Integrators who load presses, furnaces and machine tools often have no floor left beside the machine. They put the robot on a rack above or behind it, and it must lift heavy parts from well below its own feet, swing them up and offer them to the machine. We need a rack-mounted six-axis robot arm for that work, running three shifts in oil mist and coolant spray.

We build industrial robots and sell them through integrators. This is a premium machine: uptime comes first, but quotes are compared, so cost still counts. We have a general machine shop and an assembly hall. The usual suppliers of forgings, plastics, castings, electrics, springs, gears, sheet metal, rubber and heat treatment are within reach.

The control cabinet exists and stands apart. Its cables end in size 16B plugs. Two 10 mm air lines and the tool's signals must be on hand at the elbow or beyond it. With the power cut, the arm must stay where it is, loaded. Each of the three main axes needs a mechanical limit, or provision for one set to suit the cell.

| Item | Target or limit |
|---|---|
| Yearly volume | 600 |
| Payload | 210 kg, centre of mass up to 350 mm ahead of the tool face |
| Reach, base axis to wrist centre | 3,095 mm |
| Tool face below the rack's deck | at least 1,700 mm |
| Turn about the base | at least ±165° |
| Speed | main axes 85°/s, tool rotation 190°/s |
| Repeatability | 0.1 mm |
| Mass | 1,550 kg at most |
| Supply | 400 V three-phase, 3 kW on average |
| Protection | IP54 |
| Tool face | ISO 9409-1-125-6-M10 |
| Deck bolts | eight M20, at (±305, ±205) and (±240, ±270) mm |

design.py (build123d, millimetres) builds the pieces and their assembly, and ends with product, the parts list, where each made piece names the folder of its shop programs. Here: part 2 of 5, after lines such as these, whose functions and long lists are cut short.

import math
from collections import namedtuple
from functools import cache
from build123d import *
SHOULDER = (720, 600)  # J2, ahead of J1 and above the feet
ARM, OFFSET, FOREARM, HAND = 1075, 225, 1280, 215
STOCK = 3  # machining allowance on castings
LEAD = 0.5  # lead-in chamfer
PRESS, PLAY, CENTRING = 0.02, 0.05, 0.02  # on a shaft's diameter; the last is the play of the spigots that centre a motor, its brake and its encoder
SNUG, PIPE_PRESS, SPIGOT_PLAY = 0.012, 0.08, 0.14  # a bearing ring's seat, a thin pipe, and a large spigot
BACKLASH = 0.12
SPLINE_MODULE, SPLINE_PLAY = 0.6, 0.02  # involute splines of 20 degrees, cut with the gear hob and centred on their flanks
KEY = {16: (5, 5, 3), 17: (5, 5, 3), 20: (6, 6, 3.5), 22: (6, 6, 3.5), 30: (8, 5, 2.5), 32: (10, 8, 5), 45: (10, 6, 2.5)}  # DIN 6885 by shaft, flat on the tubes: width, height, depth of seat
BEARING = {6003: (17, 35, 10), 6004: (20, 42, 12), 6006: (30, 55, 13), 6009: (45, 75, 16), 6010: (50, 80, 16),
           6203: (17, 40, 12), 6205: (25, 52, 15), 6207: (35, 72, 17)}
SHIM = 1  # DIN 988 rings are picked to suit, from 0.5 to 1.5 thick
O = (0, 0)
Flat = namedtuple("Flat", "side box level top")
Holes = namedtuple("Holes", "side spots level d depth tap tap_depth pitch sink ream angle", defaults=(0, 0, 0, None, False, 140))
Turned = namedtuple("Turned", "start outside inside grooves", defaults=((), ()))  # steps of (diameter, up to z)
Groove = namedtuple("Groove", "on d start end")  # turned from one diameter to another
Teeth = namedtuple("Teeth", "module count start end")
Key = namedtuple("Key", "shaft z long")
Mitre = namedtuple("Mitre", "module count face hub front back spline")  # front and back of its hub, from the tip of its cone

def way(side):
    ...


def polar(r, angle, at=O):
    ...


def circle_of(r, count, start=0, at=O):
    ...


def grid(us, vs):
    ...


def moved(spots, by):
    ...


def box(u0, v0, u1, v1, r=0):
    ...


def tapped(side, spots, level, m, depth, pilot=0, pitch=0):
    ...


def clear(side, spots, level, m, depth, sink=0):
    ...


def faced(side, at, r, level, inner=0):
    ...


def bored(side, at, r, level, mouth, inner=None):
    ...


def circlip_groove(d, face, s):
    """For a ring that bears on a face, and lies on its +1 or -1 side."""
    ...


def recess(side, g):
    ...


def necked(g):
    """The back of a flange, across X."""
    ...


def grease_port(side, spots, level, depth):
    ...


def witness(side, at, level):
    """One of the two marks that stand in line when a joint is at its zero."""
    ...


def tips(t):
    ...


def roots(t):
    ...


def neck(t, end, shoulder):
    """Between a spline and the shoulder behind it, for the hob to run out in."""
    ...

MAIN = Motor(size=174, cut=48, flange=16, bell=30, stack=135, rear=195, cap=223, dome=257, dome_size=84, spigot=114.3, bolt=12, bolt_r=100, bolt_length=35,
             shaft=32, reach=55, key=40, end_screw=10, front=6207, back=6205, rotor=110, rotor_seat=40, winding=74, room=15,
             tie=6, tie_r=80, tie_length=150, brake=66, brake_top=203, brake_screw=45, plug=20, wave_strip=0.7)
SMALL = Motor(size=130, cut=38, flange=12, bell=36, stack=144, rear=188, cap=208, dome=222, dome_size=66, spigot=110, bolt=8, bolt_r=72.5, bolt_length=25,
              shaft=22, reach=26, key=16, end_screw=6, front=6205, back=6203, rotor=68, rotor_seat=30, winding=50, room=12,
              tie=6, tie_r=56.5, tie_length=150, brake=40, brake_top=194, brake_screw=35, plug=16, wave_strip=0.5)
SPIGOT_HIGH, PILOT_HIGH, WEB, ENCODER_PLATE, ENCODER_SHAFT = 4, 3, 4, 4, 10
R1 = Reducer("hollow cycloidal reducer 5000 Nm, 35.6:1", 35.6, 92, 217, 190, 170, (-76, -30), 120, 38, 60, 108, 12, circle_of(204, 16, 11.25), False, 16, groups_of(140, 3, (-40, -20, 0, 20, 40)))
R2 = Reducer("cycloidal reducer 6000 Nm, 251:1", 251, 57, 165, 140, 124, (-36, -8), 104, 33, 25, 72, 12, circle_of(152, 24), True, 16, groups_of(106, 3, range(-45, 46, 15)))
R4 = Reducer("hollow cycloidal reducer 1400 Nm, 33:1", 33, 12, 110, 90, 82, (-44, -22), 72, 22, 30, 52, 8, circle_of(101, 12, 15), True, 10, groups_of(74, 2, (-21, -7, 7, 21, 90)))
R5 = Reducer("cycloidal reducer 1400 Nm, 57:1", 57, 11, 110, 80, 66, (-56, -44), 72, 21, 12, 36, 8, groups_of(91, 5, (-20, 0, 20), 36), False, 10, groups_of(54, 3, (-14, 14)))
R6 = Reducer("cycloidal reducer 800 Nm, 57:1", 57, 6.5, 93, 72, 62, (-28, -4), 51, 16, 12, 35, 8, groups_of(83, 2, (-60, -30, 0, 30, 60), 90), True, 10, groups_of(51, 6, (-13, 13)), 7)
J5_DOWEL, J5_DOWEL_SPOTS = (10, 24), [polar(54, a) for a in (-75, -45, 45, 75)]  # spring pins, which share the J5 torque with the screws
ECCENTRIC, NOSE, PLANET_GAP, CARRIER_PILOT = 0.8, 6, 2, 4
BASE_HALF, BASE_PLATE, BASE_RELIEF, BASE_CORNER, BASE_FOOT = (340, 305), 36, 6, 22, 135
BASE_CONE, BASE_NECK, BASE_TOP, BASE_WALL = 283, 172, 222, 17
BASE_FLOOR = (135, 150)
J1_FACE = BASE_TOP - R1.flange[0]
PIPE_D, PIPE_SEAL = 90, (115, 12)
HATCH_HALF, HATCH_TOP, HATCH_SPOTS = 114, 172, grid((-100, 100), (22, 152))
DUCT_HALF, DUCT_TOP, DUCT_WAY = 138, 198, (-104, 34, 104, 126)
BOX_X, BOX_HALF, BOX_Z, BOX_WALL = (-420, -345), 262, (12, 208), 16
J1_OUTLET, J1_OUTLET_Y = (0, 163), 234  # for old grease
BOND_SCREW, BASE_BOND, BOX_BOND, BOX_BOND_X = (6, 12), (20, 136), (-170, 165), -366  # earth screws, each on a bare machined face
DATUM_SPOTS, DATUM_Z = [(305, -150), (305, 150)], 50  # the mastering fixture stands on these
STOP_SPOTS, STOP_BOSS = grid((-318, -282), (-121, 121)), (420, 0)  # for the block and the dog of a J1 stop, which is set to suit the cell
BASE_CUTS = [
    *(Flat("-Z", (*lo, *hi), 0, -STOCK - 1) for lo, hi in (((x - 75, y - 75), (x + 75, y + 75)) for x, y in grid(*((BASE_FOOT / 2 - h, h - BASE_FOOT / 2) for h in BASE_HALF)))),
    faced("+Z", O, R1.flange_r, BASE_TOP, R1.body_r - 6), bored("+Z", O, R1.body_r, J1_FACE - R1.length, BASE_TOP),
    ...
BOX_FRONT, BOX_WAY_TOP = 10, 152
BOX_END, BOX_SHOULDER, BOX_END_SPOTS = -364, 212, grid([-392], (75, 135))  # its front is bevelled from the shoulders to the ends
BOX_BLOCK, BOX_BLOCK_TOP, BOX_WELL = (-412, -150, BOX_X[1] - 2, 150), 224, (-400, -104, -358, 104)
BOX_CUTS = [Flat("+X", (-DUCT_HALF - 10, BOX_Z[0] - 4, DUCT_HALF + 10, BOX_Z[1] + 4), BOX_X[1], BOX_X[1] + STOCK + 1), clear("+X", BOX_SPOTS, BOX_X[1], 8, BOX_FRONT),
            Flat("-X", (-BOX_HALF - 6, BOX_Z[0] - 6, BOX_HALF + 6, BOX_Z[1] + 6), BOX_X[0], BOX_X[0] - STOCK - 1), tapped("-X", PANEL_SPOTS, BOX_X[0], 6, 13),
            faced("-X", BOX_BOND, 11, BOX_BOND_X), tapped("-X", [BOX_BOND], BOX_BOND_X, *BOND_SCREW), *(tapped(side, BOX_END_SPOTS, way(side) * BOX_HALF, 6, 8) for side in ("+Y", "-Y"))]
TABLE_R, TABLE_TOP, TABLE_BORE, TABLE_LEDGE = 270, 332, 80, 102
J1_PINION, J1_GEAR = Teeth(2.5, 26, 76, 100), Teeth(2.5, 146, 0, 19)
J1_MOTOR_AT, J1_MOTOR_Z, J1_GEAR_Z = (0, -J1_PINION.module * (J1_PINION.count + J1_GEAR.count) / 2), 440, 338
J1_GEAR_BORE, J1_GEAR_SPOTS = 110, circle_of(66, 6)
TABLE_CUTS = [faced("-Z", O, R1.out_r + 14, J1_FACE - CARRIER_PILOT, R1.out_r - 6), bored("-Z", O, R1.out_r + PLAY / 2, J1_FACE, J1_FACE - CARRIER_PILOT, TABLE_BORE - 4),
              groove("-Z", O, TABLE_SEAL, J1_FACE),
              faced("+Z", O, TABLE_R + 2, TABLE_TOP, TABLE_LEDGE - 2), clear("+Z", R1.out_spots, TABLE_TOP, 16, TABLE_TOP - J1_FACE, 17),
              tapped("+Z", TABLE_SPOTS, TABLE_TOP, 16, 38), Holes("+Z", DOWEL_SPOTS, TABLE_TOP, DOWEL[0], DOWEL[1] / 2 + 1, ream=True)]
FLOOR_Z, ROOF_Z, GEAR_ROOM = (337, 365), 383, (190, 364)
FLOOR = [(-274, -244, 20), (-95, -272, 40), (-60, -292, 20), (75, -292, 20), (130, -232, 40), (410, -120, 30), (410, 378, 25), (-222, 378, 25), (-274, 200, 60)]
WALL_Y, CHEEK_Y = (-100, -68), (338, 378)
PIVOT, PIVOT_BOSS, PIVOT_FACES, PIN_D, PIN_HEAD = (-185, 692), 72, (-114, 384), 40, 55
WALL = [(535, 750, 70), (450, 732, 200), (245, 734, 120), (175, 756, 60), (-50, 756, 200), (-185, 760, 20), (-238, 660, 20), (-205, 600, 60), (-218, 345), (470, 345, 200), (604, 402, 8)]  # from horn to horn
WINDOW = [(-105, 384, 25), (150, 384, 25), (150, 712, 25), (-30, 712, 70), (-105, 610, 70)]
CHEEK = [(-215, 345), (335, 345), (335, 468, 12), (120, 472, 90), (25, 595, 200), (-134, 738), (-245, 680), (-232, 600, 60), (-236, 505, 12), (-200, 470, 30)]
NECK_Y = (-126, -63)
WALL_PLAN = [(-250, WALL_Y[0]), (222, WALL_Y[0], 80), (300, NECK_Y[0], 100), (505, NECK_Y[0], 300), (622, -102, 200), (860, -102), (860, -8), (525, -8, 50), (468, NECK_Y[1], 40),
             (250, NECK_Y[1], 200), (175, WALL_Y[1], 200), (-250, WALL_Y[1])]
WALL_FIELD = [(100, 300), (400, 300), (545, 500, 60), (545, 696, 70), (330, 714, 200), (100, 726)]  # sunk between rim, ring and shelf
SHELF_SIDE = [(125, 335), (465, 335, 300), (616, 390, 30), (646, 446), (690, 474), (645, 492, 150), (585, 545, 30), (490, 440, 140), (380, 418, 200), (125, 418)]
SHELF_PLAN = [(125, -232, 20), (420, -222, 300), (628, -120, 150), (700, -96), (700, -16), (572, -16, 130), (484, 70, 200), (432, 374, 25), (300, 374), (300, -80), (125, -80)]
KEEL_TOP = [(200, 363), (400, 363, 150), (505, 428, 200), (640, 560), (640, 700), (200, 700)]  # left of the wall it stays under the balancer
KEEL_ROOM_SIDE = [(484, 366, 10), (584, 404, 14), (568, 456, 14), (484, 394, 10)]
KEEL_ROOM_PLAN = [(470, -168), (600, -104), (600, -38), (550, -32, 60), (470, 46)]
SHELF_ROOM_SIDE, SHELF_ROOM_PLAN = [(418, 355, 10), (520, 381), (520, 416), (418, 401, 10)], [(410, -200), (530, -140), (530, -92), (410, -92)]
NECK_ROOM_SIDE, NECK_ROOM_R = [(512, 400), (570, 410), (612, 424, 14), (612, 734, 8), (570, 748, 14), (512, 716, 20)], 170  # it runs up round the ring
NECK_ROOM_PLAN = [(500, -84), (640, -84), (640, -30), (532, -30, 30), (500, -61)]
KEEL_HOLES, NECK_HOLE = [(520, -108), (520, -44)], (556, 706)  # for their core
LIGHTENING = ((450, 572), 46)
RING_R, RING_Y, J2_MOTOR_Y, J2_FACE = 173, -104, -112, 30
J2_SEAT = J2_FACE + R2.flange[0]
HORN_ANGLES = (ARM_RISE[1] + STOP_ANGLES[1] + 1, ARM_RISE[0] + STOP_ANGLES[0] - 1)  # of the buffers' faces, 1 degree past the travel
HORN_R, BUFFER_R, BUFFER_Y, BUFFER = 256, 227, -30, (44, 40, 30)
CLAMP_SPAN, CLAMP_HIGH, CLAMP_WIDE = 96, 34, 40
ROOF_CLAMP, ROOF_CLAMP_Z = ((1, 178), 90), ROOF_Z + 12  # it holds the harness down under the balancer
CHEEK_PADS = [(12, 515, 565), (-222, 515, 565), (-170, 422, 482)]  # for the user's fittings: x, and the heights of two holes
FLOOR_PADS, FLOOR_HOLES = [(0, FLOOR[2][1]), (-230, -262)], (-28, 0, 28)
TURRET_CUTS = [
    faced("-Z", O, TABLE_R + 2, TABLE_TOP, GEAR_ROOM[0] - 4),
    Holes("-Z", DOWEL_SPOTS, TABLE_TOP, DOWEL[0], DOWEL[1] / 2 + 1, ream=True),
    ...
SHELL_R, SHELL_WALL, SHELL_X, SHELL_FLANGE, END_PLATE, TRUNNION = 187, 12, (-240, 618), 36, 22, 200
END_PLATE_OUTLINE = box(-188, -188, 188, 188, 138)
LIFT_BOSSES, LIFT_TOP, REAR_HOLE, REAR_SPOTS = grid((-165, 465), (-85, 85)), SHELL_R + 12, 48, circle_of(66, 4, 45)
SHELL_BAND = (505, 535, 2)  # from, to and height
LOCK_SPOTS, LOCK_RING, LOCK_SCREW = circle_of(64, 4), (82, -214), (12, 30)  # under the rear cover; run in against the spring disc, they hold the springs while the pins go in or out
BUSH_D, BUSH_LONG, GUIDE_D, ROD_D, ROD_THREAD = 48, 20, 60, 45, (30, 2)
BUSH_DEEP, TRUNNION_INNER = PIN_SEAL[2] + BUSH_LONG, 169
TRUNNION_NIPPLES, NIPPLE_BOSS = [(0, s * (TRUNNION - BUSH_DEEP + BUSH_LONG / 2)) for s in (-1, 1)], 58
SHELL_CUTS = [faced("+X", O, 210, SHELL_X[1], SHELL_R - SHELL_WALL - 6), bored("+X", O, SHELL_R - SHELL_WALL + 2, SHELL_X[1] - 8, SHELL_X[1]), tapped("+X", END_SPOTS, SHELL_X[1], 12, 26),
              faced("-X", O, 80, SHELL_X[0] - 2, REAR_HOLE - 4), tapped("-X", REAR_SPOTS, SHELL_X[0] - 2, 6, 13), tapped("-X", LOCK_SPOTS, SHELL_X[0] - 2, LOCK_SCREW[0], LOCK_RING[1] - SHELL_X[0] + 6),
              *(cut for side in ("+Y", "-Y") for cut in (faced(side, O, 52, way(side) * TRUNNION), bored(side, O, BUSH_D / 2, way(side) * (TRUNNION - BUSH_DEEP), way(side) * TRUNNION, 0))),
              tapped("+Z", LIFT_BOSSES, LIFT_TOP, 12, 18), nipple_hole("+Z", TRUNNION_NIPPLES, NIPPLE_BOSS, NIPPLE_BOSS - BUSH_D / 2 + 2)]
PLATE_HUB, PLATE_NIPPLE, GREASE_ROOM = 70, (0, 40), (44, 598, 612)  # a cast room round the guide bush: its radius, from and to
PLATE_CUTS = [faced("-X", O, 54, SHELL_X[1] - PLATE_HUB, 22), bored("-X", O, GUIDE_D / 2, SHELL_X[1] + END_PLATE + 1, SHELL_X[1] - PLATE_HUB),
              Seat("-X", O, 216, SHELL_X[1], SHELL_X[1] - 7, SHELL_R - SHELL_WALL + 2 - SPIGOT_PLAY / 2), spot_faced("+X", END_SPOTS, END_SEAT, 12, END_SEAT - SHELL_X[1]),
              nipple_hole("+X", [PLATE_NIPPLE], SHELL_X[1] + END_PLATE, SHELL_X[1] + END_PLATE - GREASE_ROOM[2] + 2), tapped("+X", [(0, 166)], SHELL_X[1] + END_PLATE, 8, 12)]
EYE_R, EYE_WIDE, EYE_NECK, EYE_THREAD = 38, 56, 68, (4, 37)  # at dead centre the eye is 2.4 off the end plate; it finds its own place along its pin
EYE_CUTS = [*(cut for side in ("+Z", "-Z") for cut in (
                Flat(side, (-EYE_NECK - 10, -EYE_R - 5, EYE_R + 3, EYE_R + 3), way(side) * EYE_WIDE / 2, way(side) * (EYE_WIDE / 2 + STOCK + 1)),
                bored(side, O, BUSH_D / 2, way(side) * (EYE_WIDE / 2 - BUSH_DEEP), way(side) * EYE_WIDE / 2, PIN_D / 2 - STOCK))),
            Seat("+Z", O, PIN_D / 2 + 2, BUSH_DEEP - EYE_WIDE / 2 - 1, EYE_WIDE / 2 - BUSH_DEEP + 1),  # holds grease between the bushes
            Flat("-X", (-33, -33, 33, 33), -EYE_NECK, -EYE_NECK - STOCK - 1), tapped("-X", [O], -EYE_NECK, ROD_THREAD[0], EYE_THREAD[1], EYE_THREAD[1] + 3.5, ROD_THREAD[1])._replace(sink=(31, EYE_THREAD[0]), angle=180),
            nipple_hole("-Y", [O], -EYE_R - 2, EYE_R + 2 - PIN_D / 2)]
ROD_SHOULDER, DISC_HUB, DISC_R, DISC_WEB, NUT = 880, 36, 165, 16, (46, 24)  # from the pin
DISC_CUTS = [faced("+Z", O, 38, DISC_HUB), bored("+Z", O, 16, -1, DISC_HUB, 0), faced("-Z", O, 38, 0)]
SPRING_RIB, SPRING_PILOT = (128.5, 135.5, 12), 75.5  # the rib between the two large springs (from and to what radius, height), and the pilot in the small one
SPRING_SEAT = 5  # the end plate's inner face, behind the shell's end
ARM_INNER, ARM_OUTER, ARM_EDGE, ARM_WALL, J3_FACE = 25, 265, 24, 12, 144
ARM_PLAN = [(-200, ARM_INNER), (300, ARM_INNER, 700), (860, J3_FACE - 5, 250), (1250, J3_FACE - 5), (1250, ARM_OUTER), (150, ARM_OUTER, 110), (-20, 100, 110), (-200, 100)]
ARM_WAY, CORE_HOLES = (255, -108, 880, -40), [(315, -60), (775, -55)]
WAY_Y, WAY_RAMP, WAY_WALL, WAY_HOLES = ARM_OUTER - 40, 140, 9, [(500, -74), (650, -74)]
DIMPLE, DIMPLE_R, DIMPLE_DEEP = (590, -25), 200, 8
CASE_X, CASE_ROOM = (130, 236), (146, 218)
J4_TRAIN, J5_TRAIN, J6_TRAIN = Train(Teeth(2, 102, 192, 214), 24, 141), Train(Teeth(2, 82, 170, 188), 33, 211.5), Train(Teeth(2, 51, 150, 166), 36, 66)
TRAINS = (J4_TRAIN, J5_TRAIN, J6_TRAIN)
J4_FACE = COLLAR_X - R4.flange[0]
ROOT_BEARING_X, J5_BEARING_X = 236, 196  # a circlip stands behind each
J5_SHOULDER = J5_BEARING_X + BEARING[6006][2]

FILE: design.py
STEADY, STEADY_X = (20, 22, 20), (420, 856)  # two bushes in the J5 tube, at the ends of its reamed bores, lift the J6 shaft's first whirl to 5000 rpm; it turns at 2090
J5_SHAFT = Turned(170, [(30 + PRESS, J5_BEARING_X - 1), (30 + SNUG, J5_SHOULDER), (32, 1062), (30 - PLAY / 2, 1106)],
                  [(STEADY[1], STEADY_X[0]), (STEADY[1] - 0.3, STEADY_X[0] + 1), (21, STEADY_X[1] - 1), (STEADY[1] - 0.3, STEADY_X[1]), (STEADY[1], 1106)])
J6_SHAFT = Turned(137, [(17 + SNUG / 2, 147), (17 + PRESS, 169), (STEADY[0] - PLAY, 1108), (16 - PLAY / 2, 1148)])
SHAFT_KEYS = {"J4": (Key(45, 222, 22), Key(45, 973, 40)), "J5": (Key(30, 182, 22), Key(30, 1084, 40)), "J6": (Key(17, 159, 18), Key(16, 1128, 36))}
# a spacer stands between each gear and the inner ring of its bearing, so that the hubs stay thick over their keyways
SPACERS = {"J4": (45.1, 53, 3), "J5": (30.1, 37, 3), "J6": (17.1, 22.5, 4)}
J4_HUB_X, J5_HUB_X = ROOT_BEARING_X - SPACERS["J4"][2], J5_BEARING_X - SPACERS["J5"][2]
J4_GEAR = Turned(192, [(tips(J4_TRAIN.teeth), 214), (66, J4_HUB_X)], [(BEARING[6006][1] - SNUG, J5_SHOULDER), (45, J4_HUB_X)], [circlip_groove(BEARING[6006][1], J5_BEARING_X, -1)])
J5_GEAR = Turned(170, [(tips(J5_TRAIN.teeth), 188), (44, J5_HUB_X)], [(30, J5_HUB_X)])
J6_GEAR = Turned(CASE_ROOM[0] + SPACERS["J6"][2], [(tips(J6_TRAIN.teeth), 166), (29, J6_SHAFT.outside[1][1])], [(17, J6_SHAFT.outside[1][1])])
# A ram's three pins pass through the J6 gear and press the outer ring of the bearing behind it into the elbow housing
RAM_HOLES = [Holes("-Z", circle_of(BEARING[6003][1] / 2, 3, 60), J6_GEAR.start, 5, J6_TRAIN.teeth.end - J6_GEAR.start + 1)]
CONNECTOR_Y = -215
CONNECTOR_FACE = [(95, -90), (170, -90), (265, 5)]
CONNECTOR_REACH, SOCKET_THREAD = -108, 32
AIR_OUT, ROUND_SOCKET_AT, TOOL_SOCKETS = [(135, -68), (135, -36)], (138, 22), [(205, 0), (205, 50)]

# ---------------------------------------------------------------- wrist (origin at the wrist centre)
WRIST_FLANGE, WRIST_FLANGE_R, NECK, BARREL_R, BARREL_Y = (J4_FACE - FOREARM - 3, -200), 92, (53, 50, 22), 65, (-52, 64)
# Straight mitre gears, whose teeth push them apart and so against their shims. At peak torque the large pair carries 72 N m and the two small pairs 41 N m
# They sit on splines, whose flanks bear about 30 MPa then, and a screw in the shaft's end draws each but the hollow J5 pinion against its shoulder
J5_MITRE, J5_OUT_MITRE = Mitre(3.5, 20, 13, 58, 33, 73, Teeth(SPLINE_MODULE, 56, 40, 52)), Mitre(3.5, 20, 13, 58, 31, 46, Teeth(SPLINE_MODULE, 31, 32, 43))
J6_MITRE = Mitre(2.5, 18, 10, 32, 17, 35, Teeth(SPLINE_MODULE, 27, 17.3, 26))
J6_IN_MITRE = J6_MITRE._replace(back=30, spline=J6_MITRE.spline._replace(start=18))
# The two mitres on the reducers' inputs are counterbored over the land that centres their shims; with the thinnest shim, land and stub's end both stay 0.5 clear
LAND_CLEAR = 0.2  # a side
J5_END_SCREW, J6_END_SCREW, END_THREAD = 8, 6, 15
J6_END_HOLE = tapped("-Z", [O], J6_MITRE.spline.start, J6_END_SCREW, END_THREAD)
# The hollow J5 pinion has its spline behind its teeth, which leaves 7 under their roots; its hub is pressed on a pilot and locked by two set screws
# They bear on the pilot's wall of 7, 12 behind the needle bearing. Tighten them to 2 N m once the mesh is set: that closes the bearing's seat by 0.007 at most, of its 0.031 of play
J5_RECESS, J5_PILOT, J5_SET_SCREW, J5_SET_Z = 36, (40, 65), (5, 8), 68
MITRE_ROOM, FORK_SEAL = 39.5, (50, 80, 8)
NEEDLE, THRUST = (20, 26, 16), (20, 35, 4)  # HK2016, and AXK2035 between its washers: the J6 pinion runs on them in the J5 pinion
# The two pinion shafts, with z from the wrist centre back toward the elbow
J5_BEARINGS_Z, NOSE_Z, STEP_Z, J5_SOCKET = (J5_MITRE.back + SHIM, 184), J6_MITRE.back + SHIM + THRUST[2], 106, (FOREARM - J5_SHAFT.outside[-1][1] - 1, FOREARM - J5_SHAFT.outside[-2][1] - 1)
J5_PINION_SHAFT = Turned(NOSE_Z, [(tips(J5_MITRE.spline), J5_PILOT[1]), (J5_PILOT[0] + PRESS, J5_BEARINGS_Z[0]), (50 + SNUG, J5_BEARINGS_Z[0] + BEARING[6010][2]), (56, J5_BEARINGS_Z[1]), (50 + SNUG, J5_SOCKET[1])],
                         [(NEEDLE[1] - PRESS, STEP_Z - 2 * PLAY), (30, J5_SOCKET[1])], [neck(J5_MITRE.spline, J5_PILOT[1], J5_PILOT[0]), Groove(30, 37, J5_SOCKET[0] - 5, J5_SOCKET[0])])
J6_PINION_SHAFT = Turned(J6_MITRE.spline.start, [(tips(J6_MITRE.spline), J6_MITRE.back), (NEEDLE[0] - SNUG / 2, STEP_Z + SHIM), (16 + PRESS, FOREARM - J6_SHAFT.outside[-1][1] - 1)],
                         grooves=[neck(J6_MITRE.spline, J6_MITRE.back, NEEDLE[0])])
COUPLING, COUPLING_KEY = Turned(STEP_Z + SHIM, [(28, J5_SOCKET[0] - 2)], [(16, J5_SOCKET[0] - 2)]), Key(16, 119, 20)
WRIST_CIRCLIP_X = -J5_BEARINGS_Z[1] - BEARING[6010][2] - SHIM
WRIST_GROOVE = circlip_groove(BEARING[6010][1], WRIST_CIRCLIP_X, -1)
FORK_BEARING_Y = BARREL_Y[1] - FORK_SEAL[2] - BEARING[6010][2]
WRIST_PAD = Groove(2 * WRIST_FLANGE_R, 128, WRIST_FLANGE[1], WRIST_FLANGE[1] + STOCK + 1)  # the turned ring under the screws' heads
NECK_PAD, NECK_PAD_X = (40, 45, 3), -128  # the hand meets it 1 degree past J5's travel
BARREL_PLUGS, BARREL_FLAT = [(0, -16), (0, 16)], 1 - BARREL_R  # grease in and out
WRIST_CUTS = [faced("-X", O, WRIST_FLANGE_R, WRIST_FLANGE[0], R4.out_r - 6), bored("-X", O, R4.out_r + PLAY / 2, J4_FACE - FOREARM, WRIST_FLANGE[0], 34),
              bored("-X", O, (BEARING[6010][1] - SNUG) / 2, -J5_BEARINGS_Z[0], J4_FACE - FOREARM, 34), bored("-X", O, 37.5, 7 - J5_BEARINGS_Z[0], -J5_BEARINGS_Z[0], 34), recess("-X", WRIST_GROOVE),
              necked(WRIST_PAD), clear("-X", R4.out_spots, J4_FACE - FOREARM, 10, WRIST_FLANGE[1] - J4_FACE + FOREARM),
              faced("-Y", O, BARREL_R, BARREL_Y[0], 32), bored("-Y", O, 42, BARREL_Y[0] + CARRIER_PILOT + 1, BARREL_Y[0], 34), tapped("-Y", R5.out_spots, BARREL_Y[0], 10, 21),
              Holes("-Y", J5_DOWEL_SPOTS, BARREL_Y[0], J5_DOWEL[0], J5_DOWEL[1] / 2 + 1, ream=True),
              faced("+Y", O, BARREL_R, BARREL_Y[1], 32), bored("+Y", O, (BEARING[6010][1] - SNUG) / 2, FORK_BEARING_Y, BARREL_Y[1], 34),
              grease_port("-Z", BARREL_PLUGS, BARREL_FLAT, 28), witness("-Y", (WRIST_FLANGE[0] + 8, 0), -WRIST_FLANGE_R), witness("+Z", (0, BARREL_Y[1] - 6), BARREL_R)]
FORK_GAP, FORK_RING, FORK_HALF, FORK_Y, FORK_END, FORK_R, HUMP_R = (BARREL_Y[0] - 4, BARREL_Y[1] + 3), 108, 73, (-93, 124), 166, 95, 31
J5_SEAT = BARREL_Y[0] + R5.flange[1]
CHEEK_GEAR, CHEEK_FLOOR, SLEEVE_D = Teeth(2, 51, 104, 120), 90, 50
CROSS_X = (0, CHEEK_GEAR.module * CHEEK_GEAR.count)
J6_FACE = FORK_END - R6.flange[0]
SLEEVE_SPOTS = circle_of(31, 4, 45)
SIDE_COVER = [(0, 0, FORK_HALF - 2), (FORK_END - 10, 8 - FORK_HALF + 2, 8), (FORK_END - 10, FORK_HALF - 10, 8)]
SIDE_SPOTS = [polar(64, a) for a in (150, 210)] + grid((5, 55, 148), (-63, 63))
COVER_SPOTS, COVER_Y = circle_of(104, 5), (-125, -152)
FORK_PLUG, CHEEK_PLUGS = (135, -36), [(30, 104), (CROSS_X[1], 104)]
FORK_CUTS = [faced("-Y", O, FORK_RING, J5_SEAT, R5.body_r - 6), bored("-Y", O, R5.body_r, FORK_GAP[0] - 1, J5_SEAT), tapped("-Y", R5.case_spots, J5_SEAT, 8, 17),
             grease_port("-Y", [FORK_PLUG], FORK_Y[0], 42), tapped("-Y", [(133, 48)], FORK_Y[0], 8, 10),
             Flat("+Y", (-FORK_HALF - 6, -FORK_HALF - 6, FORK_END + 8, FORK_HALF + 6), FORK_Y[1], FORK_Y[1] + STOCK + 1), tapped("+Y", SIDE_SPOTS, FORK_Y[1], 5, 13),
             *(cut for x in CROSS_X for cut in (faced("+Y", (x, 0), 38, CHEEK_FLOOR, 18), bored("+Y", (x, 0), (SLEEVE_D + PLAY) / 2, 12 if x else FORK_GAP[1] - 1, CHEEK_FLOOR),
                                                tapped("+Y", moved(SLEEVE_SPOTS, (x, 0)), CHEEK_FLOOR, 5, 12))),
             grease_port("-Z", CHEEK_PLUGS, -FORK_HALF - 1, 30), witness("+Z", (0, FORK_GAP[1] + 8), FORK_HALF + 1), witness("+Z", (FORK_END - 6, 0), FORK_R),
             faced("+X", O, FORK_R, FORK_END, R6.body_r - 6), bored("+X", O, R6.body_r, J6_FACE - R6.length, FORK_END), tapped("+X", R6.case_spots, FORK_END, 8, 17)]
COVER_FACE = BARREL_Y[0] + R5.flange[0]
COVER_CUTS = [faced("+Y", O, R5.flange_r, COVER_FACE, 90), clear("+Y", COVER_SPOTS, COVER_FACE, 5, COVER_FACE - COVER_Y[0]), tapped("-Y", [O], COVER_Y[1], 6, 14)]
SLEEVE_END = CHEEK_FLOOR + 6
SLEEVE = Turned(36, [(SLEEVE_D + SNUG, CHEEK_FLOOR), (74, SLEEVE_END)], [(BEARING[6004][1] - SNUG, 48), (37, SLEEVE_END - BEARING[6004][2]), (BEARING[6004][1] - SNUG, SLEEVE_END)])
SLEEVE_HOLES = [clear("+Z", SLEEVE_SPOTS, SLEEVE_END, 5, 6)]
CHEEK_WHEEL = Turned(SLEEVE_END + SHIM, [(36, CHEEK_GEAR.start), (tips(CHEEK_GEAR), CHEEK_GEAR.end)], [(20, CHEEK_GEAR.end)])
CROSS_SHAFT = J6_PINION_SHAFT._replace(outside=[J6_PINION_SHAFT.outside[0], (20 + SNUG, CHEEK_GEAR.end)])
CROSS_KEY = Key(20, 108.5, 20)
# ISO 9409-1-125-6-M10
TOOL_FLANGE = Turned(J6_FACE - 3, [(178, HAND - 8), (160, HAND)], [(2 * R6.out_r + PLAY, J6_FACE), (40, HAND - 8), (80, HAND)])
TOOL_HOLES = [clear("+Z", R6.out_spots, HAND, 10, HAND - J6_FACE, 11), tapped("+Z", circle_of(62.5, 6, 30), HAND, 10, 14), Holes("+Z", [polar(62.5, 180)], HAND, 10, 10, ream=True)]
TOOL_MARK = witness("+Y", (0, J6_FACE + 3), TOOL_FLANGE.outside[0][0] / 2)


def pinion(m, teeth):
    """A motor pinion from the shaft's shoulder on: hub, teeth, and a recess for its washer and screw."""
    return Turned(0, [(m.shaft + 14, teeth.start), (tips(teeth), teeth.end)], [(m.shaft, teeth.end - m.end_screw - 3.5), (m.shaft + 9, teeth.end)])


def wrist_pinion_teeth(train):
    shoulder = CASE_X[0] + SPIGOT_HIGH
    return Teeth(train.teeth.module, train.pinion, train.teeth.start - shoulder, train.teeth.end - shoulder)


def under(m, teeth):
    """The motor with a shaft that reaches under its pinion's teeth, to 0.5 short of the washer."""
    return m._replace(reach=SPIGOT_HIGH + pinion(m, teeth).inside[0][1] - 0.5)


J1_MOTOR, J4_MOTOR, J5_MOTOR = under(MAIN, J1_PINION), *(under(SMALL, wrist_pinion_teeth(t)) for t in TRAINS[:2])
PIN_HOLES = [tapped("+Z", [O], 0, 8, 18)]
J1_GEAR_SINK = 8.5
J1_GEAR_CUTS = [bored("+Z", O, J1_GEAR_BORE / 2, -1, J1_GEAR.end, 0), clear("+Z", J1_GEAR_SPOTS, J1_GEAR.end, 8, J1_GEAR.end, J1_GEAR_SINK)]


# ================================================================ features
def plane(axis, level=0):
    return {"X": Plane.YZ.offset(level), "Y": Plane.XZ.offset(-level), "Z": Plane.XY.offset(level)}[axis]


def point(axis, at, level):
    return Vector({"X": (level, *at), "Y": (at[0], level, at[1]), "Z": (*at, level)}[axis])


def toward(side):
    return point(side[1], O, way(side))


def standing(side, at, level, turn=0):
    """A place whose z points to that side, turned about it."""
    return Plane(point(side[1], at, level), x_dir=point(side[1], (1, 0), 0), z_dir=toward(side)).location * Rot(0, 0, turn)


def rounded(corners):
    """Each corner (u, v, radius) as the start, middle and end of its arc, or as the bare point."""
    spots, out = [Vector(c[0], c[1]) for c in corners], []
    for k, corner in enumerate(corners):
        p, r = spots[k], corner[2] if len(corner) > 2 else 0
        a, b = (spots[k - 1] - p).normalized(), (spots[(k + 1) % len(spots)] - p).normalized()
        half = math.radians(a.get_angle(b)) / 2
        out.append((p + a * r / math.tan(half), p + (a + b).normalized() * (r / math.sin(half) - r), p + b * r / math.tan(half)) if r else (p,))
    return out


def wrapped(circles):
    """The arcs of a line that runs anticlockwise round circles (u, v, radius); a negative radius is a hollow."""
    normals = []
    for (u0, v0, r0), (u1, v1, r1) in zip(circles, circles[1:] + circles[:1]):
        normals.append(math.degrees(math.atan2(v1 - v0, u1 - u0) - math.acos((r0 - r1) / math.hypot(u1 - u0, v1 - v0))))
    out = []
    for k, (u, v, r) in enumerate(circles):
        sweep = (normals[k] - normals[k - 1]) % 360 - 360 * (r < 0)
        out.append(tuple(Vector(polar(r, normals[k - 1] + sweep * f, (u, v))) for f in (0, 0.5, 1)))
    return out


def region(arcs):
    edges = [Edge.make_three_point_arc(*a) for a in arcs if len(a) == 3]
    edges += [Edge.make_line(a[-1], b[0]) for a, b in zip(arcs, arcs[1:] + arcs[:1]) if (a[-1] - b[0]).length > 1e-6]
    return Face(Wire(edges))


def outline(corners):
    return region(rounded(corners))


def slab(axis, shape, start, end, edge=0):
    """An outline (or its corners) drawn across an axis from start to end, with both rims rounded."""
    face = shape if isinstance(shape, Face) else outline(shape)
    solid = Solid.extrude(plane(axis, start) * face, point(axis, O, end - start))
    return solid.fillet(edge, [e for e in solid.edges() if abs(e.bounding_box().size.dot(toward("+" + axis))) < 1e-4]) if edge else solid


def pad(axis, shape, start, end, edge=0, mode=Mode.ADD):
    add(slab(axis, shape, start, end, edge), mode=mode)


def pocket(axis, shape, start, end, edge=0):
    pad(axis, shape, start, end, edge, Mode.SUBTRACT)


def spun(axis, at, profile):
    """A profile of (radius, level, fillet) revolved about an axis through at."""
    return Solid.revolve(Plane.XZ * outline(profile), 360, Axis.Z).moved(standing("+" + axis, at, 0))


def turn(axis, at, profile, mode=Mode.ADD):
    add(spun(axis, at, profile), mode=mode)


def boss(axis, spots, r, start, end, edge=0, mode=Mode.ADD):
    add([spun(axis, at, [(0, start), (r, start, edge), (r, end, edge), (0, end)]) for at in spots], mode=mode)


def bore(axis, spots, r, start, end, edge=0):
    boss(axis, spots, r, start, end, edge, Mode.SUBTRACT)


def ring(inner, outer, start, end, mode=Mode.ADD):
    turn("Z", O, box(inner, start, outer, end), mode)

def tip(d, angle=140):
    """The length of a drill's point."""
    return d / 2 / math.tan(math.radians(angle / 2))


def drill_size(h):
    return round(h.d - 0.3, 1) if h.ream else h.d


def hole_profile(h):
    s = way(h.side)
    steps = ([h.sink] if h.sink else []) + ([(h.tap, h.tap_depth)] if h.tap else []) + [(h.d, h.depth)]
    profile, top = [(0, h.level + s * 0.5)], -0.5
    for d, depth in steps:
        profile += [(d / 2, h.level - s * top), (d / 2, h.level - s * depth)]
        top = depth
    return profile + [(0, h.level - s * (h.depth + tip(drill_size(h), h.angle)))]


def removed(cut):
    """What a machined feature takes away."""
    axis, s = cut.side[1], way(cut.side)
    if isinstance(cut, Holes):
        hole = spun(axis, O, hole_profile(cut))
        return [Pos(point(axis, at, 0)) * hole for at in cut.spots]
    if isinstance(cut, Flat):
        return [slab(axis, box(*cut.box, 10), cut.level, cut.top)]
    if cut.mouth is None:
        return [spun(axis, cut.at, box(cut.inner, cut.level, cut.r, cut.top))]
    return [spun(axis, cut.at, [(cut.inner, cut.level), (cut.r, cut.level), (cut.r, cut.mouth - s * LEAD), (cut.r + LEAD + 0.1, cut.mouth + s * 0.1),
                                (cut.r + LEAD + 0.1, cut.top), (cut.inner, cut.top)])]


def machine(cuts):
    """Takes the machined faces and seats off the piece in hand, then the holes."""
    for holes in (False, True):
        tools = [tool for cut in cuts if isinstance(cut, Holes) == holes for tool in removed(cut)]
        if tools:
            add(tools, mode=Mode.SUBTRACT)


def machined(casting, cuts):
    with BuildPart() as p:
        add(casting)
        machine(cuts)
    return p.part


def contour(start, steps, side=1):
    """(radius, z) along turned steps, with a lead-in on each edge; side -1 is a bore."""
    points = []
    for k, (d, end) in enumerate(steps):
        r, begin = d / 2, steps[k - 1][1] if k else start
        before, after = (side * (d - steps[j][0]) if 0 <= j < len(steps) else 9 for j in (k - 1, k + 1))
        points += [(r - side * LEAD, begin), (r, begin + LEAD)] if before > 3 * LEAD else [(r, begin)]
        points += [(r, end - LEAD), (r - side * LEAD, end)] if after > 3 * LEAD else [(r, end)]
    return points


def lathe(t):
    inside = contour(t.start, t.inside, -1) if t.inside else [(0, t.start), (0, t.outside[-1][1])]
    turn("Z", O, contour(t.start, t.outside) + inside[::-1])
    for g in t.grooves:
        ring(*sorted((g.d / 2, g.on / 2 + math.copysign(1, g.on - g.d))), g.start, g.end, Mode.SUBTRACT)


def keyway_top(d):
    _, high, seat = KEY[d]
    return d / 2 - seat + high + 0.3


def keyway(d, start, end):
    pocket("Z", box(0, -KEY[d][0] / 2, keyway_top(d), KEY[d][0] / 2), start, end)


def key_outline(key):
    wide = KEY[key.shaft][0]
    return box(-wide / 2, key.z - key.long / 2, wide / 2, key.z + key.long / 2, wide / 2)


def keyseat(key):
    pocket("X", key_outline(key), key.shaft / 2 - KEY[key.shaft][2], key.shaft)


def tooth_gap(m, count, angle):
    """The gap between two involute teeth of 20 degrees."""
    pressure, pitch = math.radians(20), m * count / 2
    base, root, crest = pitch * math.cos(pressure), pitch - 1.25 * m, pitch + m
    low, involute = max(base, pitch - 0.9 * m), lambda a: math.tan(a) - a

    def half(r):
        return math.degrees((math.pi * m / 2 - BACKLASH) / 2 / pitch + involute(pressure) - involute(math.acos(min(1, base / r))))

    foot = min(half(low) + math.degrees(0.3 * m / root), 180 / count - math.degrees(0.12 * m / root))
    flank = [(crest + 1, half(crest)), (crest, half(crest)), ((low + crest) / 2, half((low + crest) / 2)), (low, half(low)), (root + 0.11 * m, half(low) + 0.33 * (foot - half(low))), (root, foot)]
    a, b = ([Vector(polar(r, angle + s * (180 / count - h))) for r, h in flank[::-s]] for s in (-1, 1))
    return region([a[:1], a[1:4], a[3:], b[:3], b[2:5], b[5:]])


def cut_teeth(t):
    """The first tooth stands on +x."""
    add([slab("Z", tooth_gap(t.module, t.count, 360 * (k + 0.5) / t.count), t.start - 0.5, t.end + 0.5) for k in range(t.count)], mode=Mode.SUBTRACT)


def spline_section(t, depth, play):
    """A spline's teeth from a depth under the pitch circle, in modules, to a little over their tips; the first stands on +x."""
    pressure, pitch, involute = math.radians(20), t.module * t.count / 2, lambda a: math.tan(a) - a
    flank = [(r, math.degrees((math.pi * t.module / 2 - play) / 2 / pitch + involute(pressure) - involute(math.acos(min(1, pitch * math.cos(pressure) / r)))))
             for r in (pitch + k * t.module for k in (-depth, 0.1, 1.2))]
    return region([[Vector(polar(r, 360 * k / t.count + side * half)) for r, half in flank[::-side]] for k in range(t.count) for side in (-1, 1)])


def cut_spline(t):
    teeth = slab("Z", spline_section(t, 1.25, SPLINE_PLAY), t.start - 2, t.end + 1)
    add(spun("Z", O, box(roots(t) / 2 - 0.5, t.start - 1, tips(t), t.end + 0.5)) - teeth, mode=Mode.SUBTRACT)


def cut_mitre_teeth(g):
    """Each gap tapers from the back cone toward the origin; the first tooth stands on +x."""
    ends = [Plane((0, 0, m * g.count), x_dir=(1, 0, -1), z_dir=(1, 0, 1)) * tooth_gap(m, g.count * math.sqrt(2), 0).outer_wire() for m in (0.6 * g.module, 1.05 * g.module)]
    gap = Solid.make_loft(ends, ruled=True)
    add([Rot(0, 0, 360 * (k + 0.5) / g.count) * gap for k in range(g.count)], mode=Mode.SUBTRACT)


# ================================================================ castings, each as cast and then as machined
@cache
def base_casting():
    (hx, hy), c, top = BASE_HALF, BASE_CORNER, BASE_TOP + STOCK
    plate = [(sx * (hx - c * (k == 0)), sy * (hy - c * (k == 1)), 12) for sx, sy, order in ((1, -1, (0, 1)), (1, 1, (1, 0)), (-1, 1, (0, 1)), (-1, -1, (1, 0))) for k in order]
    with BuildPart() as p:
        pad("Z", plate, -STOCK, BASE_PLATE, 3)
        pocket("Z", box(BASE_FOOT - hx, -hy - 5, hx - BASE_FOOT, hy + 5), -10, BASE_RELIEF)
        pocket("Z", box(-hx - 5, BASE_FOOT - hy, hx + 5, hy - BASE_FOOT), -10, BASE_RELIEF)
        turn("Z", O, [(0, 20), (BASE_CONE + 14, 20), (BASE_CONE + 14, BASE_PLATE + 0.5), (BASE_CONE, BASE_PLATE + 0.5, 18), (R1.flange_r, BASE_NECK, 40), (R1.flange_r, top), (0, top)])
        pad("Y", box(-HATCH_HALF, BASE_RELIEF + 1, HATCH_HALF, HATCH_TOP, 8), -hy - 2 - STOCK, -170)
        pad("X", box(-DUCT_HALF, BASE_RELIEF + 1, DUCT_HALF, DUCT_TOP, 16), BOX_X[1] - STOCK, -150)
        add([slab("Y", [(-170, 20), (-322, 20), (-322, 48, 8), (-170, 150)], y - 10, y + 10, 6) for y in (-165, 165)])  # ribs
        add([Rot(0, 0, a) * slab("Y", [(190, 20), (366, 20), (366, 42, 8), (190, 180)], -11, 11, 6) for a in (-139, 139)])
        boss("Z", DATUM_SPOTS, 14, BASE_PLATE - 8, DATUM_Z + STOCK, 2)
        boss("Y", [J1_OUTLET], 15, R1.body_r + 5, J1_OUTLET_Y)
        turn("Z", O, [(0, -10), (BASE_CONE - BASE_WALL, -10), (BASE_CONE - BASE_WALL, BASE_PLATE - 4), (216, BASE_FLOOR[0], 12), (0, BASE_FLOOR[0])], Mode.SUBTRACT)
        turn("Z", O, [(48, BASE_FLOOR[0] - 1), (48, BASE_FLOOR[1] + STOCK), (68, BASE_FLOOR[1] + STOCK), (74, BASE_FLOOR[1] - 2), (R1.body_r - STOCK, BASE_FLOOR[1] - 2, 10),
                      (R1.body_r - STOCK, top + 1), (0, top + 1), (0, BASE_FLOOR[0] - 1)], Mode.SUBTRACT)
        pocket("Y", box(-86, 38, 86, 128, 16), -hy - 10, -170)
        pocket("X", box(*DUCT_WAY, 16), BOX_X[1] - 10, -150)
        pocket("X", box(-104, 146, 104, DUCT_TOP - 16, 12), BOX_X[1] - 10, -240)
    return p.part


def make_base():
    return machined(base_casting(), BASE_CUTS)


def box_block(wall, front, r):
    """The box's outside, or with a wall its room."""
    back, half, end = BOX_X[0] - STOCK - wall, BOX_HALF - wall, BOX_END + front - BOX_X[1] + 2
    plan = [(back, -half - 5), (end, -half - 5), (front, -BOX_SHOULDER, 30), (front, BOX_SHOULDER, 30), (end, half + 5), (back, half + 5)]
    return slab("X", box(-half, BOX_Z[0] + wall, half, BOX_Z[1] - wall, r), back, BOX_X[1]) & slab("Z", plan, 0, BOX_BLOCK_TOP)


@cache
def connector_box_casting():
    with BuildPart() as p:
        add(box_block(0, BOX_X[1] - 2, 14))
        pad("Z", box(*BOX_BLOCK, 14), BOX_Z[1] - 12, BOX_BLOCK_TOP, 5)
        pocket("Z", box(*BOX_WELL, 14), BOX_Z[1] - 2, BOX_BLOCK_TOP + 10, 4)
        pad("X", box(-DUCT_HALF, BOX_Z[0] + 8, DUCT_HALF, DUCT_TOP, 10), BOX_X[1] - 4, BOX_X[1] + STOCK)
        add(box_block(BOX_WALL, BOX_X[1] - BOX_FRONT, 10), mode=Mode.SUBTRACT)
        pocket("X", box(*DUCT_WAY[:3], BOX_WAY_TOP, 16), BOX_X[0], BOX_X[1] + 10)
        boss("X", [BOX_BOND], 11, BOX_BOND_X - STOCK, BOX_X[1] - 4)
    return p.part


def make_connector_box():
    return machined(connector_box_casting(), BOX_CUTS)


@cache
def table_casting():
    low, top = J1_FACE - CARRIER_PILOT - STOCK, TABLE_TOP + STOCK
    with BuildPart() as p:
        turn("Z", O, [(TABLE_BORE, low), (R1.out_r + 12, low), (R1.out_r + 20, J1_FACE + 1), (TABLE_R - 14, J1_FACE + 1, 10), (TABLE_R, TABLE_TOP - 4), (TABLE_R, top),
                      (TABLE_LEDGE + 1, top), (TABLE_LEDGE, TABLE_TOP - 8, 3), (TABLE_BORE, TABLE_TOP - 8)])
    return p.part


def make_table():
    return machined(table_casting(), TABLE_CUTS)


def horn(k):
    """A stop on the shoulder ring, from its back to its root; it is set back by its buffer's height."""
    s, face = (1, -1)[k], BUFFER[2]
    haunch = [(RING_R + 15, face, 16), (RING_R + 18, -56, 130), (RING_R - 66, -130, 0)] if k else [(RING_R + 2, face, 22), (RING_R - 2, -20, 0), (RING_R - 40, -20, 0)]
    corners = [(HORN_R - 2, face + 28, 12), (HORN_R, face, 7), *haunch]
    return [(*polar(s * v, HORN_ANGLES[k] + 90, polar(u, HORN_ANGLES[k], SHOULDER)), r) for u, v, r in corners]


def buffer_place(k):
    angle, face = HORN_ANGLES[k], (-90, 90)[k]
    (x, z), (nx, nz) = polar(BUFFER_R, angle, SHOULDER), polar(1, angle + face)
    return Plane((x, BUFFER_Y, z), x_dir=(nz, 0, -nx), z_dir=(nx, 0, nz)).location * Pos(0, 0, -BUFFER[2])


BUFFER_HOLE = tapped("+Z", [O], 0, 8, 14)


def turret_wall():
    with BuildPart() as p:
        pad("Y", WALL + horn(1) + horn(0)[::-1], -140, 0)
        pad("Z", WALL_PLAN, 300, 900, mode=Mode.INTERSECT)
        fillet([e for e in p.edges() if e.bounding_box().size.Y < 60 and not along_a_face(p.part, e)], 5)
        pocket("Y", WALL_FIELD, -170, WALL_Y[0], 20)
    return p.part


@cache
def turret_casting():
    low, seat = TABLE_TOP - STOCK, J2_SEAT + STOCK
    with BuildPart() as p:
        pad("Z", FLOOR, *FLOOR_Z, 5)
        turn("Z", O, [(0, low), (TABLE_R, low), (TABLE_R, FLOOR_Z[0] + 8), (250, FLOOR_Z[0] + 8), (248, ROOF_Z, 8), (49.5, ROOF_Z), (48.5, ROOF_Z + 2 + STOCK), (0, ROOF_Z + 2 + STOCK)])
        add(turret_wall())
        pocket("Y", WINDOW, WALL_Y[0] - 1, WALL_Y[1] + 1)
        pad("Y", CHEEK, CHEEK_Y[0], CHEEK_Y[1], 8)
        add([slab("Y", box(x - 16, z0 - 20, x + 16, z1 + 20, 8), CHEEK_Y[1] - 12, CHEEK_Y[1] + 5) for x, z0, z1 in CHEEK_PADS])
        pad("Y", box(FLOOR_PADS[1][0] - 42, FLOOR_Z[0] + 1, FLOOR_PADS[1][0] + 42, FLOOR_Z[1] + 3, 5), FLOOR_PADS[1][1], FLOOR_PADS[1][1] + 34)
        turn("Y", PIVOT, [(0, WALL_Y[1] + 1), (PIVOT_BOSS, WALL_Y[1] + 1, 6), (PIVOT_BOSS, WALL_Y[0] - 2, 8), (60, WALL_Y[0] - 2), (58, PIVOT_FACES[0] - STOCK), (0, PIVOT_FACES[0] - STOCK)])
        turn("Y", PIVOT, [(0, CHEEK_Y[0] - 1), (PIVOT_BOSS, CHEEK_Y[0] - 1, 6), (PIVOT_BOSS, CHEEK_Y[1] + 2, 8), (60, CHEEK_Y[1] + 2), (58, PIVOT_FACES[1] + STOCK), (0, PIVOT_FACES[1] + STOCK)])
        add((slab("Y", SHELF_SIDE, -260, 400) & slab("Z", SHELF_PLAN, 300, 560)) - slab("Y", KEEL_TOP, NECK_Y[1] - 2, 500, 24))
        turn("Y", SHOULDER, [(0, J2_MOTOR_Y - STOCK), (118, J2_MOTOR_Y - STOCK), (124, RING_Y, 6), (RING_R, RING_Y, 8), (RING_R, seat), (0, seat)])
        turn("Z", J1_MOTOR_AT, [(0, FLOOR_Z[0] + 4), (76, FLOOR_Z[0] + 4), (76, FLOOR_Z[1] + 1), (65, FLOOR_Z[1] + 1, 8), (65, J1_MOTOR_Z - 10), (0, J1_MOTOR_Z - 10)])
        pad("Z", [(*at, 16) for at in moved([c[:2] for c in box(-87, -87, 87, 87)], J1_MOTOR_AT)], J1_MOTOR_Z - 19, J1_MOTOR_Z + STOCK)
        boss("Y", [(0, 398)], 15, J1_MOTOR_AT[1] - 70, J1_MOTOR_AT[1])
        add(standing("+Z", ROOF_CLAMP[0], 0, ROOF_CLAMP[1]) * slab("Z", box(-CLAMP_WIDE / 2, -CLAMP_END, CLAMP_WIDE / 2, CLAMP_END, 6), ROOF_Z - 5, ROOF_CLAMP_Z))
        boss("Z", [STOP_BOSS], 24, FLOOR_Z[0] - 26, FLOOR_Z[0] + 14, 10)
        # hollows: gear room, pinion well, reducer room, cable gutter and windows
        bore("Z", [O], GEAR_ROOM[0], low - 10, GEAR_ROOM[1], 4)
        bore("Z", [O], PIPE_D / 2 - STOCK, low, ROOF_Z + 10)
        bore("Z", [J1_MOTOR_AT], 40, low - 1, J1_MOTOR_Z + 10)
        turn("Y", SHOULDER, [(0, J2_MOTOR_Y - 10), (40, J2_MOTOR_Y - 10), (40, -92), (R2.body_r - 12, -92, 5), (R2.body_r - 12, -78), (R2.body_r - STOCK, -78), (R2.body_r - STOCK, 10), (0, 10)], Mode.SUBTRACT)
        pocket("Z", [(145, -208, 14), (400, -200, 14), (400, -112, 12), (145, -112, 12)], ROOF_Z + 3, 470, 6)
        rooms = [slab("Y", side, -260, 100) & slab("Z", plan, 300, 800) for side, plan in ((KEEL_ROOM_SIDE, KEEL_ROOM_PLAN), (SHELF_ROOM_SIDE, SHELF_ROOM_PLAN), (NECK_ROOM_SIDE, NECK_ROOM_PLAN))]
        add([*rooms[:2], rooms[2] - spun("Y", SHOULDER, box(0, RING_Y, NECK_ROOM_R, 0))], mode=Mode.SUBTRACT)
        bore("Z", KEEL_HOLES, 16, 320, 392)
        bore("Y", [NECK_HOLE], 12, -40, 0)
        pocket("Y", box(188, 470, 272, 640, 24), WALL_Y[0] - 1, 0)
        bore("Y", [LIGHTENING[0]], LIGHTENING[1], WALL_Y[0] - 1, 0)
    return p.part


def buffered(casting, cuts, place):
    with BuildPart() as p:
        add(casting)
        machine(cuts)
        add([spun("Z", O, hole_profile(BUFFER_HOLE)).moved(place(k)) for k in (0, 1)], mode=Mode.SUBTRACT)
    return p.part


def make_turret():
    return buffered(turret_casting(), TURRET_CUTS, buffer_place)


@cache
def shell_casting():
    (rear, front), inner = SHELL_X, SHELL_R - SHELL_WALL
    with BuildPart() as p:
        turn("X", O, [(0, rear - 2 - STOCK), (78, rear - 2 - STOCK), (82, rear), (SHELL_R, rear + 10, 55), (SHELL_R, front - 10), (0, front - 10)])
        add([spun("Z", spot, [(0, 130), (25, 130), (18, LIFT_TOP, 3), (0, LIFT_TOP)]) for spot in LIFT_BOSSES])
        fillet(p.edges().filter_by(GeomType.BSPLINE), 12)
        turn("X", O, [(0, SHELL_BAND[0] - 4), (SHELL_R - 2, SHELL_BAND[0] - 4), *((SHELL_R + SHELL_BAND[2], x, 3) for x in SHELL_BAND[:2]), (SHELL_R - 2, SHELL_BAND[1] + 4), (0, SHELL_BAND[1] + 4)])
        flare = [plane("X", front - SHELL_FLANGE - 40) * outline(box(-170, -170, 170, 170, 160)), plane("X", front - SHELL_FLANGE) * outline(END_PLATE_OUTLINE)]
        loft(flare, ruled=True)
        pad("X", END_PLATE_OUTLINE, front - SHELL_FLANGE, front + STOCK)
        turn("Y", O, [(0, -TRUNNION - STOCK), (50, -TRUNNION - STOCK), (62, -160), (62, 160), (50, TRUNNION + STOCK), (0, TRUNNION + STOCK)])
        turn("X", O, [(0, rear - 10), (REAR_HOLE, rear - 10), (REAR_HOLE, rear + 15), (inner, rear + 21, 44), (inner, front + 10), (0, front + 10)], Mode.SUBTRACT)
        turn("X", O, [(REAR_HOLE, rear + 10), (LOCK_RING[0] + 6, rear + 10), (LOCK_RING[0], LOCK_RING[1], 4), (REAR_HOLE, LOCK_RING[1], 3)])
        add([spun("Y", O, [(0, s * TRUNNION_INNER), (36, s * TRUNNION_INNER, 3), (40, s * (inner + 2)), (0, s * (inner + 2))]) for s in (-1, 1)])
        boss("Z", TRUNNION_NIPPLES, 9, 30, NIPPLE_BOSS)
    return p.part


def make_balancer_shell():
    return machined(shell_casting(), SHELL_CUTS)


def spring_rib(seat, outer=SPRING_RIB[1]):
    inner, high = outer - SPRING_RIB[1] + SPRING_RIB[0], SPRING_RIB[2]
    return [(inner, seat), (inner + 1, seat - high, 2), (outer - 1, seat - high, 2), (outer, seat)]


@cache
def end_plate_casting():
    x, inner = SHELL_X[1], SHELL_R - SHELL_WALL
    seat, hub = x - SPRING_SEAT, x - PLATE_HUB - STOCK
    with BuildPart() as p:
        pad("X", END_PLATE_OUTLINE, x - STOCK, x + END_PLATE)
        fillet(p.faces().sort_by(Axis.X)[-1].edges(), 5)
        turn("X", O, [(0, x), (inner + 5, x), (inner + 5, seat), *spring_rib(seat)[::-1], *spring_rib(seat, SPRING_PILOT)[::-1], (58, seat, 5), (52, hub), (0, hub)])
        bore("X", [O], GUIDE_D / 2 - STOCK, hub - 1, x + END_PLATE + 1)
        bore("X", [O], *GREASE_ROOM, 3)
    return p.part


def make_end_plate():
    return machined(end_plate_casting(), PLATE_CUTS)


@cache
def spring_disc_casting():
    seat = DISC_HUB - DISC_WEB - 4
    with BuildPart() as p:
        turn("Z", O, [(0, -STOCK), (36, -STOCK), (SPRING_PILOT - 2, seat - SPRING_RIB[2], 4), (SPRING_PILOT, seat), *spring_rib(seat), (DISC_R, seat, 2), (DISC_R - 1, seat + DISC_WEB - 4, 3),
                      (40, DISC_HUB - 1), (36, DISC_HUB + STOCK), (0, DISC_HUB + STOCK)])
    return p.part


def make_spring_disc():
    return machined(spring_disc_casting(), DISC_CUTS)


@cache
def rod_eye_casting():
    with BuildPart() as p:
        pad("Z", region(wrapped([(0, 0, EYE_R), *((4 - STOCK - EYE_NECK, y, 4) for y in (22, -22))])), -EYE_WIDE / 2 - STOCK, EYE_WIDE / 2 + STOCK)
        boss("Y", [O], 9, -EYE_R - 2, -EYE_R + 6)
        bore("Z", [O], PIN_D / 2 - 1, -EYE_WIDE, EYE_WIDE)
    return p.part


def make_rod_eye():
    return machined(rod_eye_casting(), EYE_CUTS)


def trough(grow):
    """The cable way in the upper arm, which runs out in a ramp at each end."""
    x0, z0, x1, z1 = (c + s * grow for c, s in zip(ARM_WAY, (-1, -1, 1, 1)))
    floor, lip = WAY_Y - grow, ARM_OUTER - 6 - grow
    plan = [(x0 - 5, ARM_OUTER + 5), (x0 - 5, lip), (x0 + WAY_RAMP, floor, 200), (x1 - WAY_RAMP, floor, 200), (x1 + 5, lip), (x1 + 5, ARM_OUTER + 5)]
    return slab("Y", box(x0, z0, x1, z1, 16 + grow), 0, ARM_OUTER + 10) & slab("Z", plan, -300, 300)


def dimple(grow):
    (x0, y0, _), (x1, y1, _) = ARM_PLAN[1:3]
    slope = math.atan2(y1 - y0, x1 - x0)
    centre = polar(DIMPLE_R - DIMPLE_DEEP, math.degrees(slope) - 90, (DIMPLE[0], y0 + (DIMPLE[0] - x0) * math.tan(slope)))
    return Pos(*centre, DIMPLE[1]) * Solid.make_sphere(DIMPLE_R + grow)
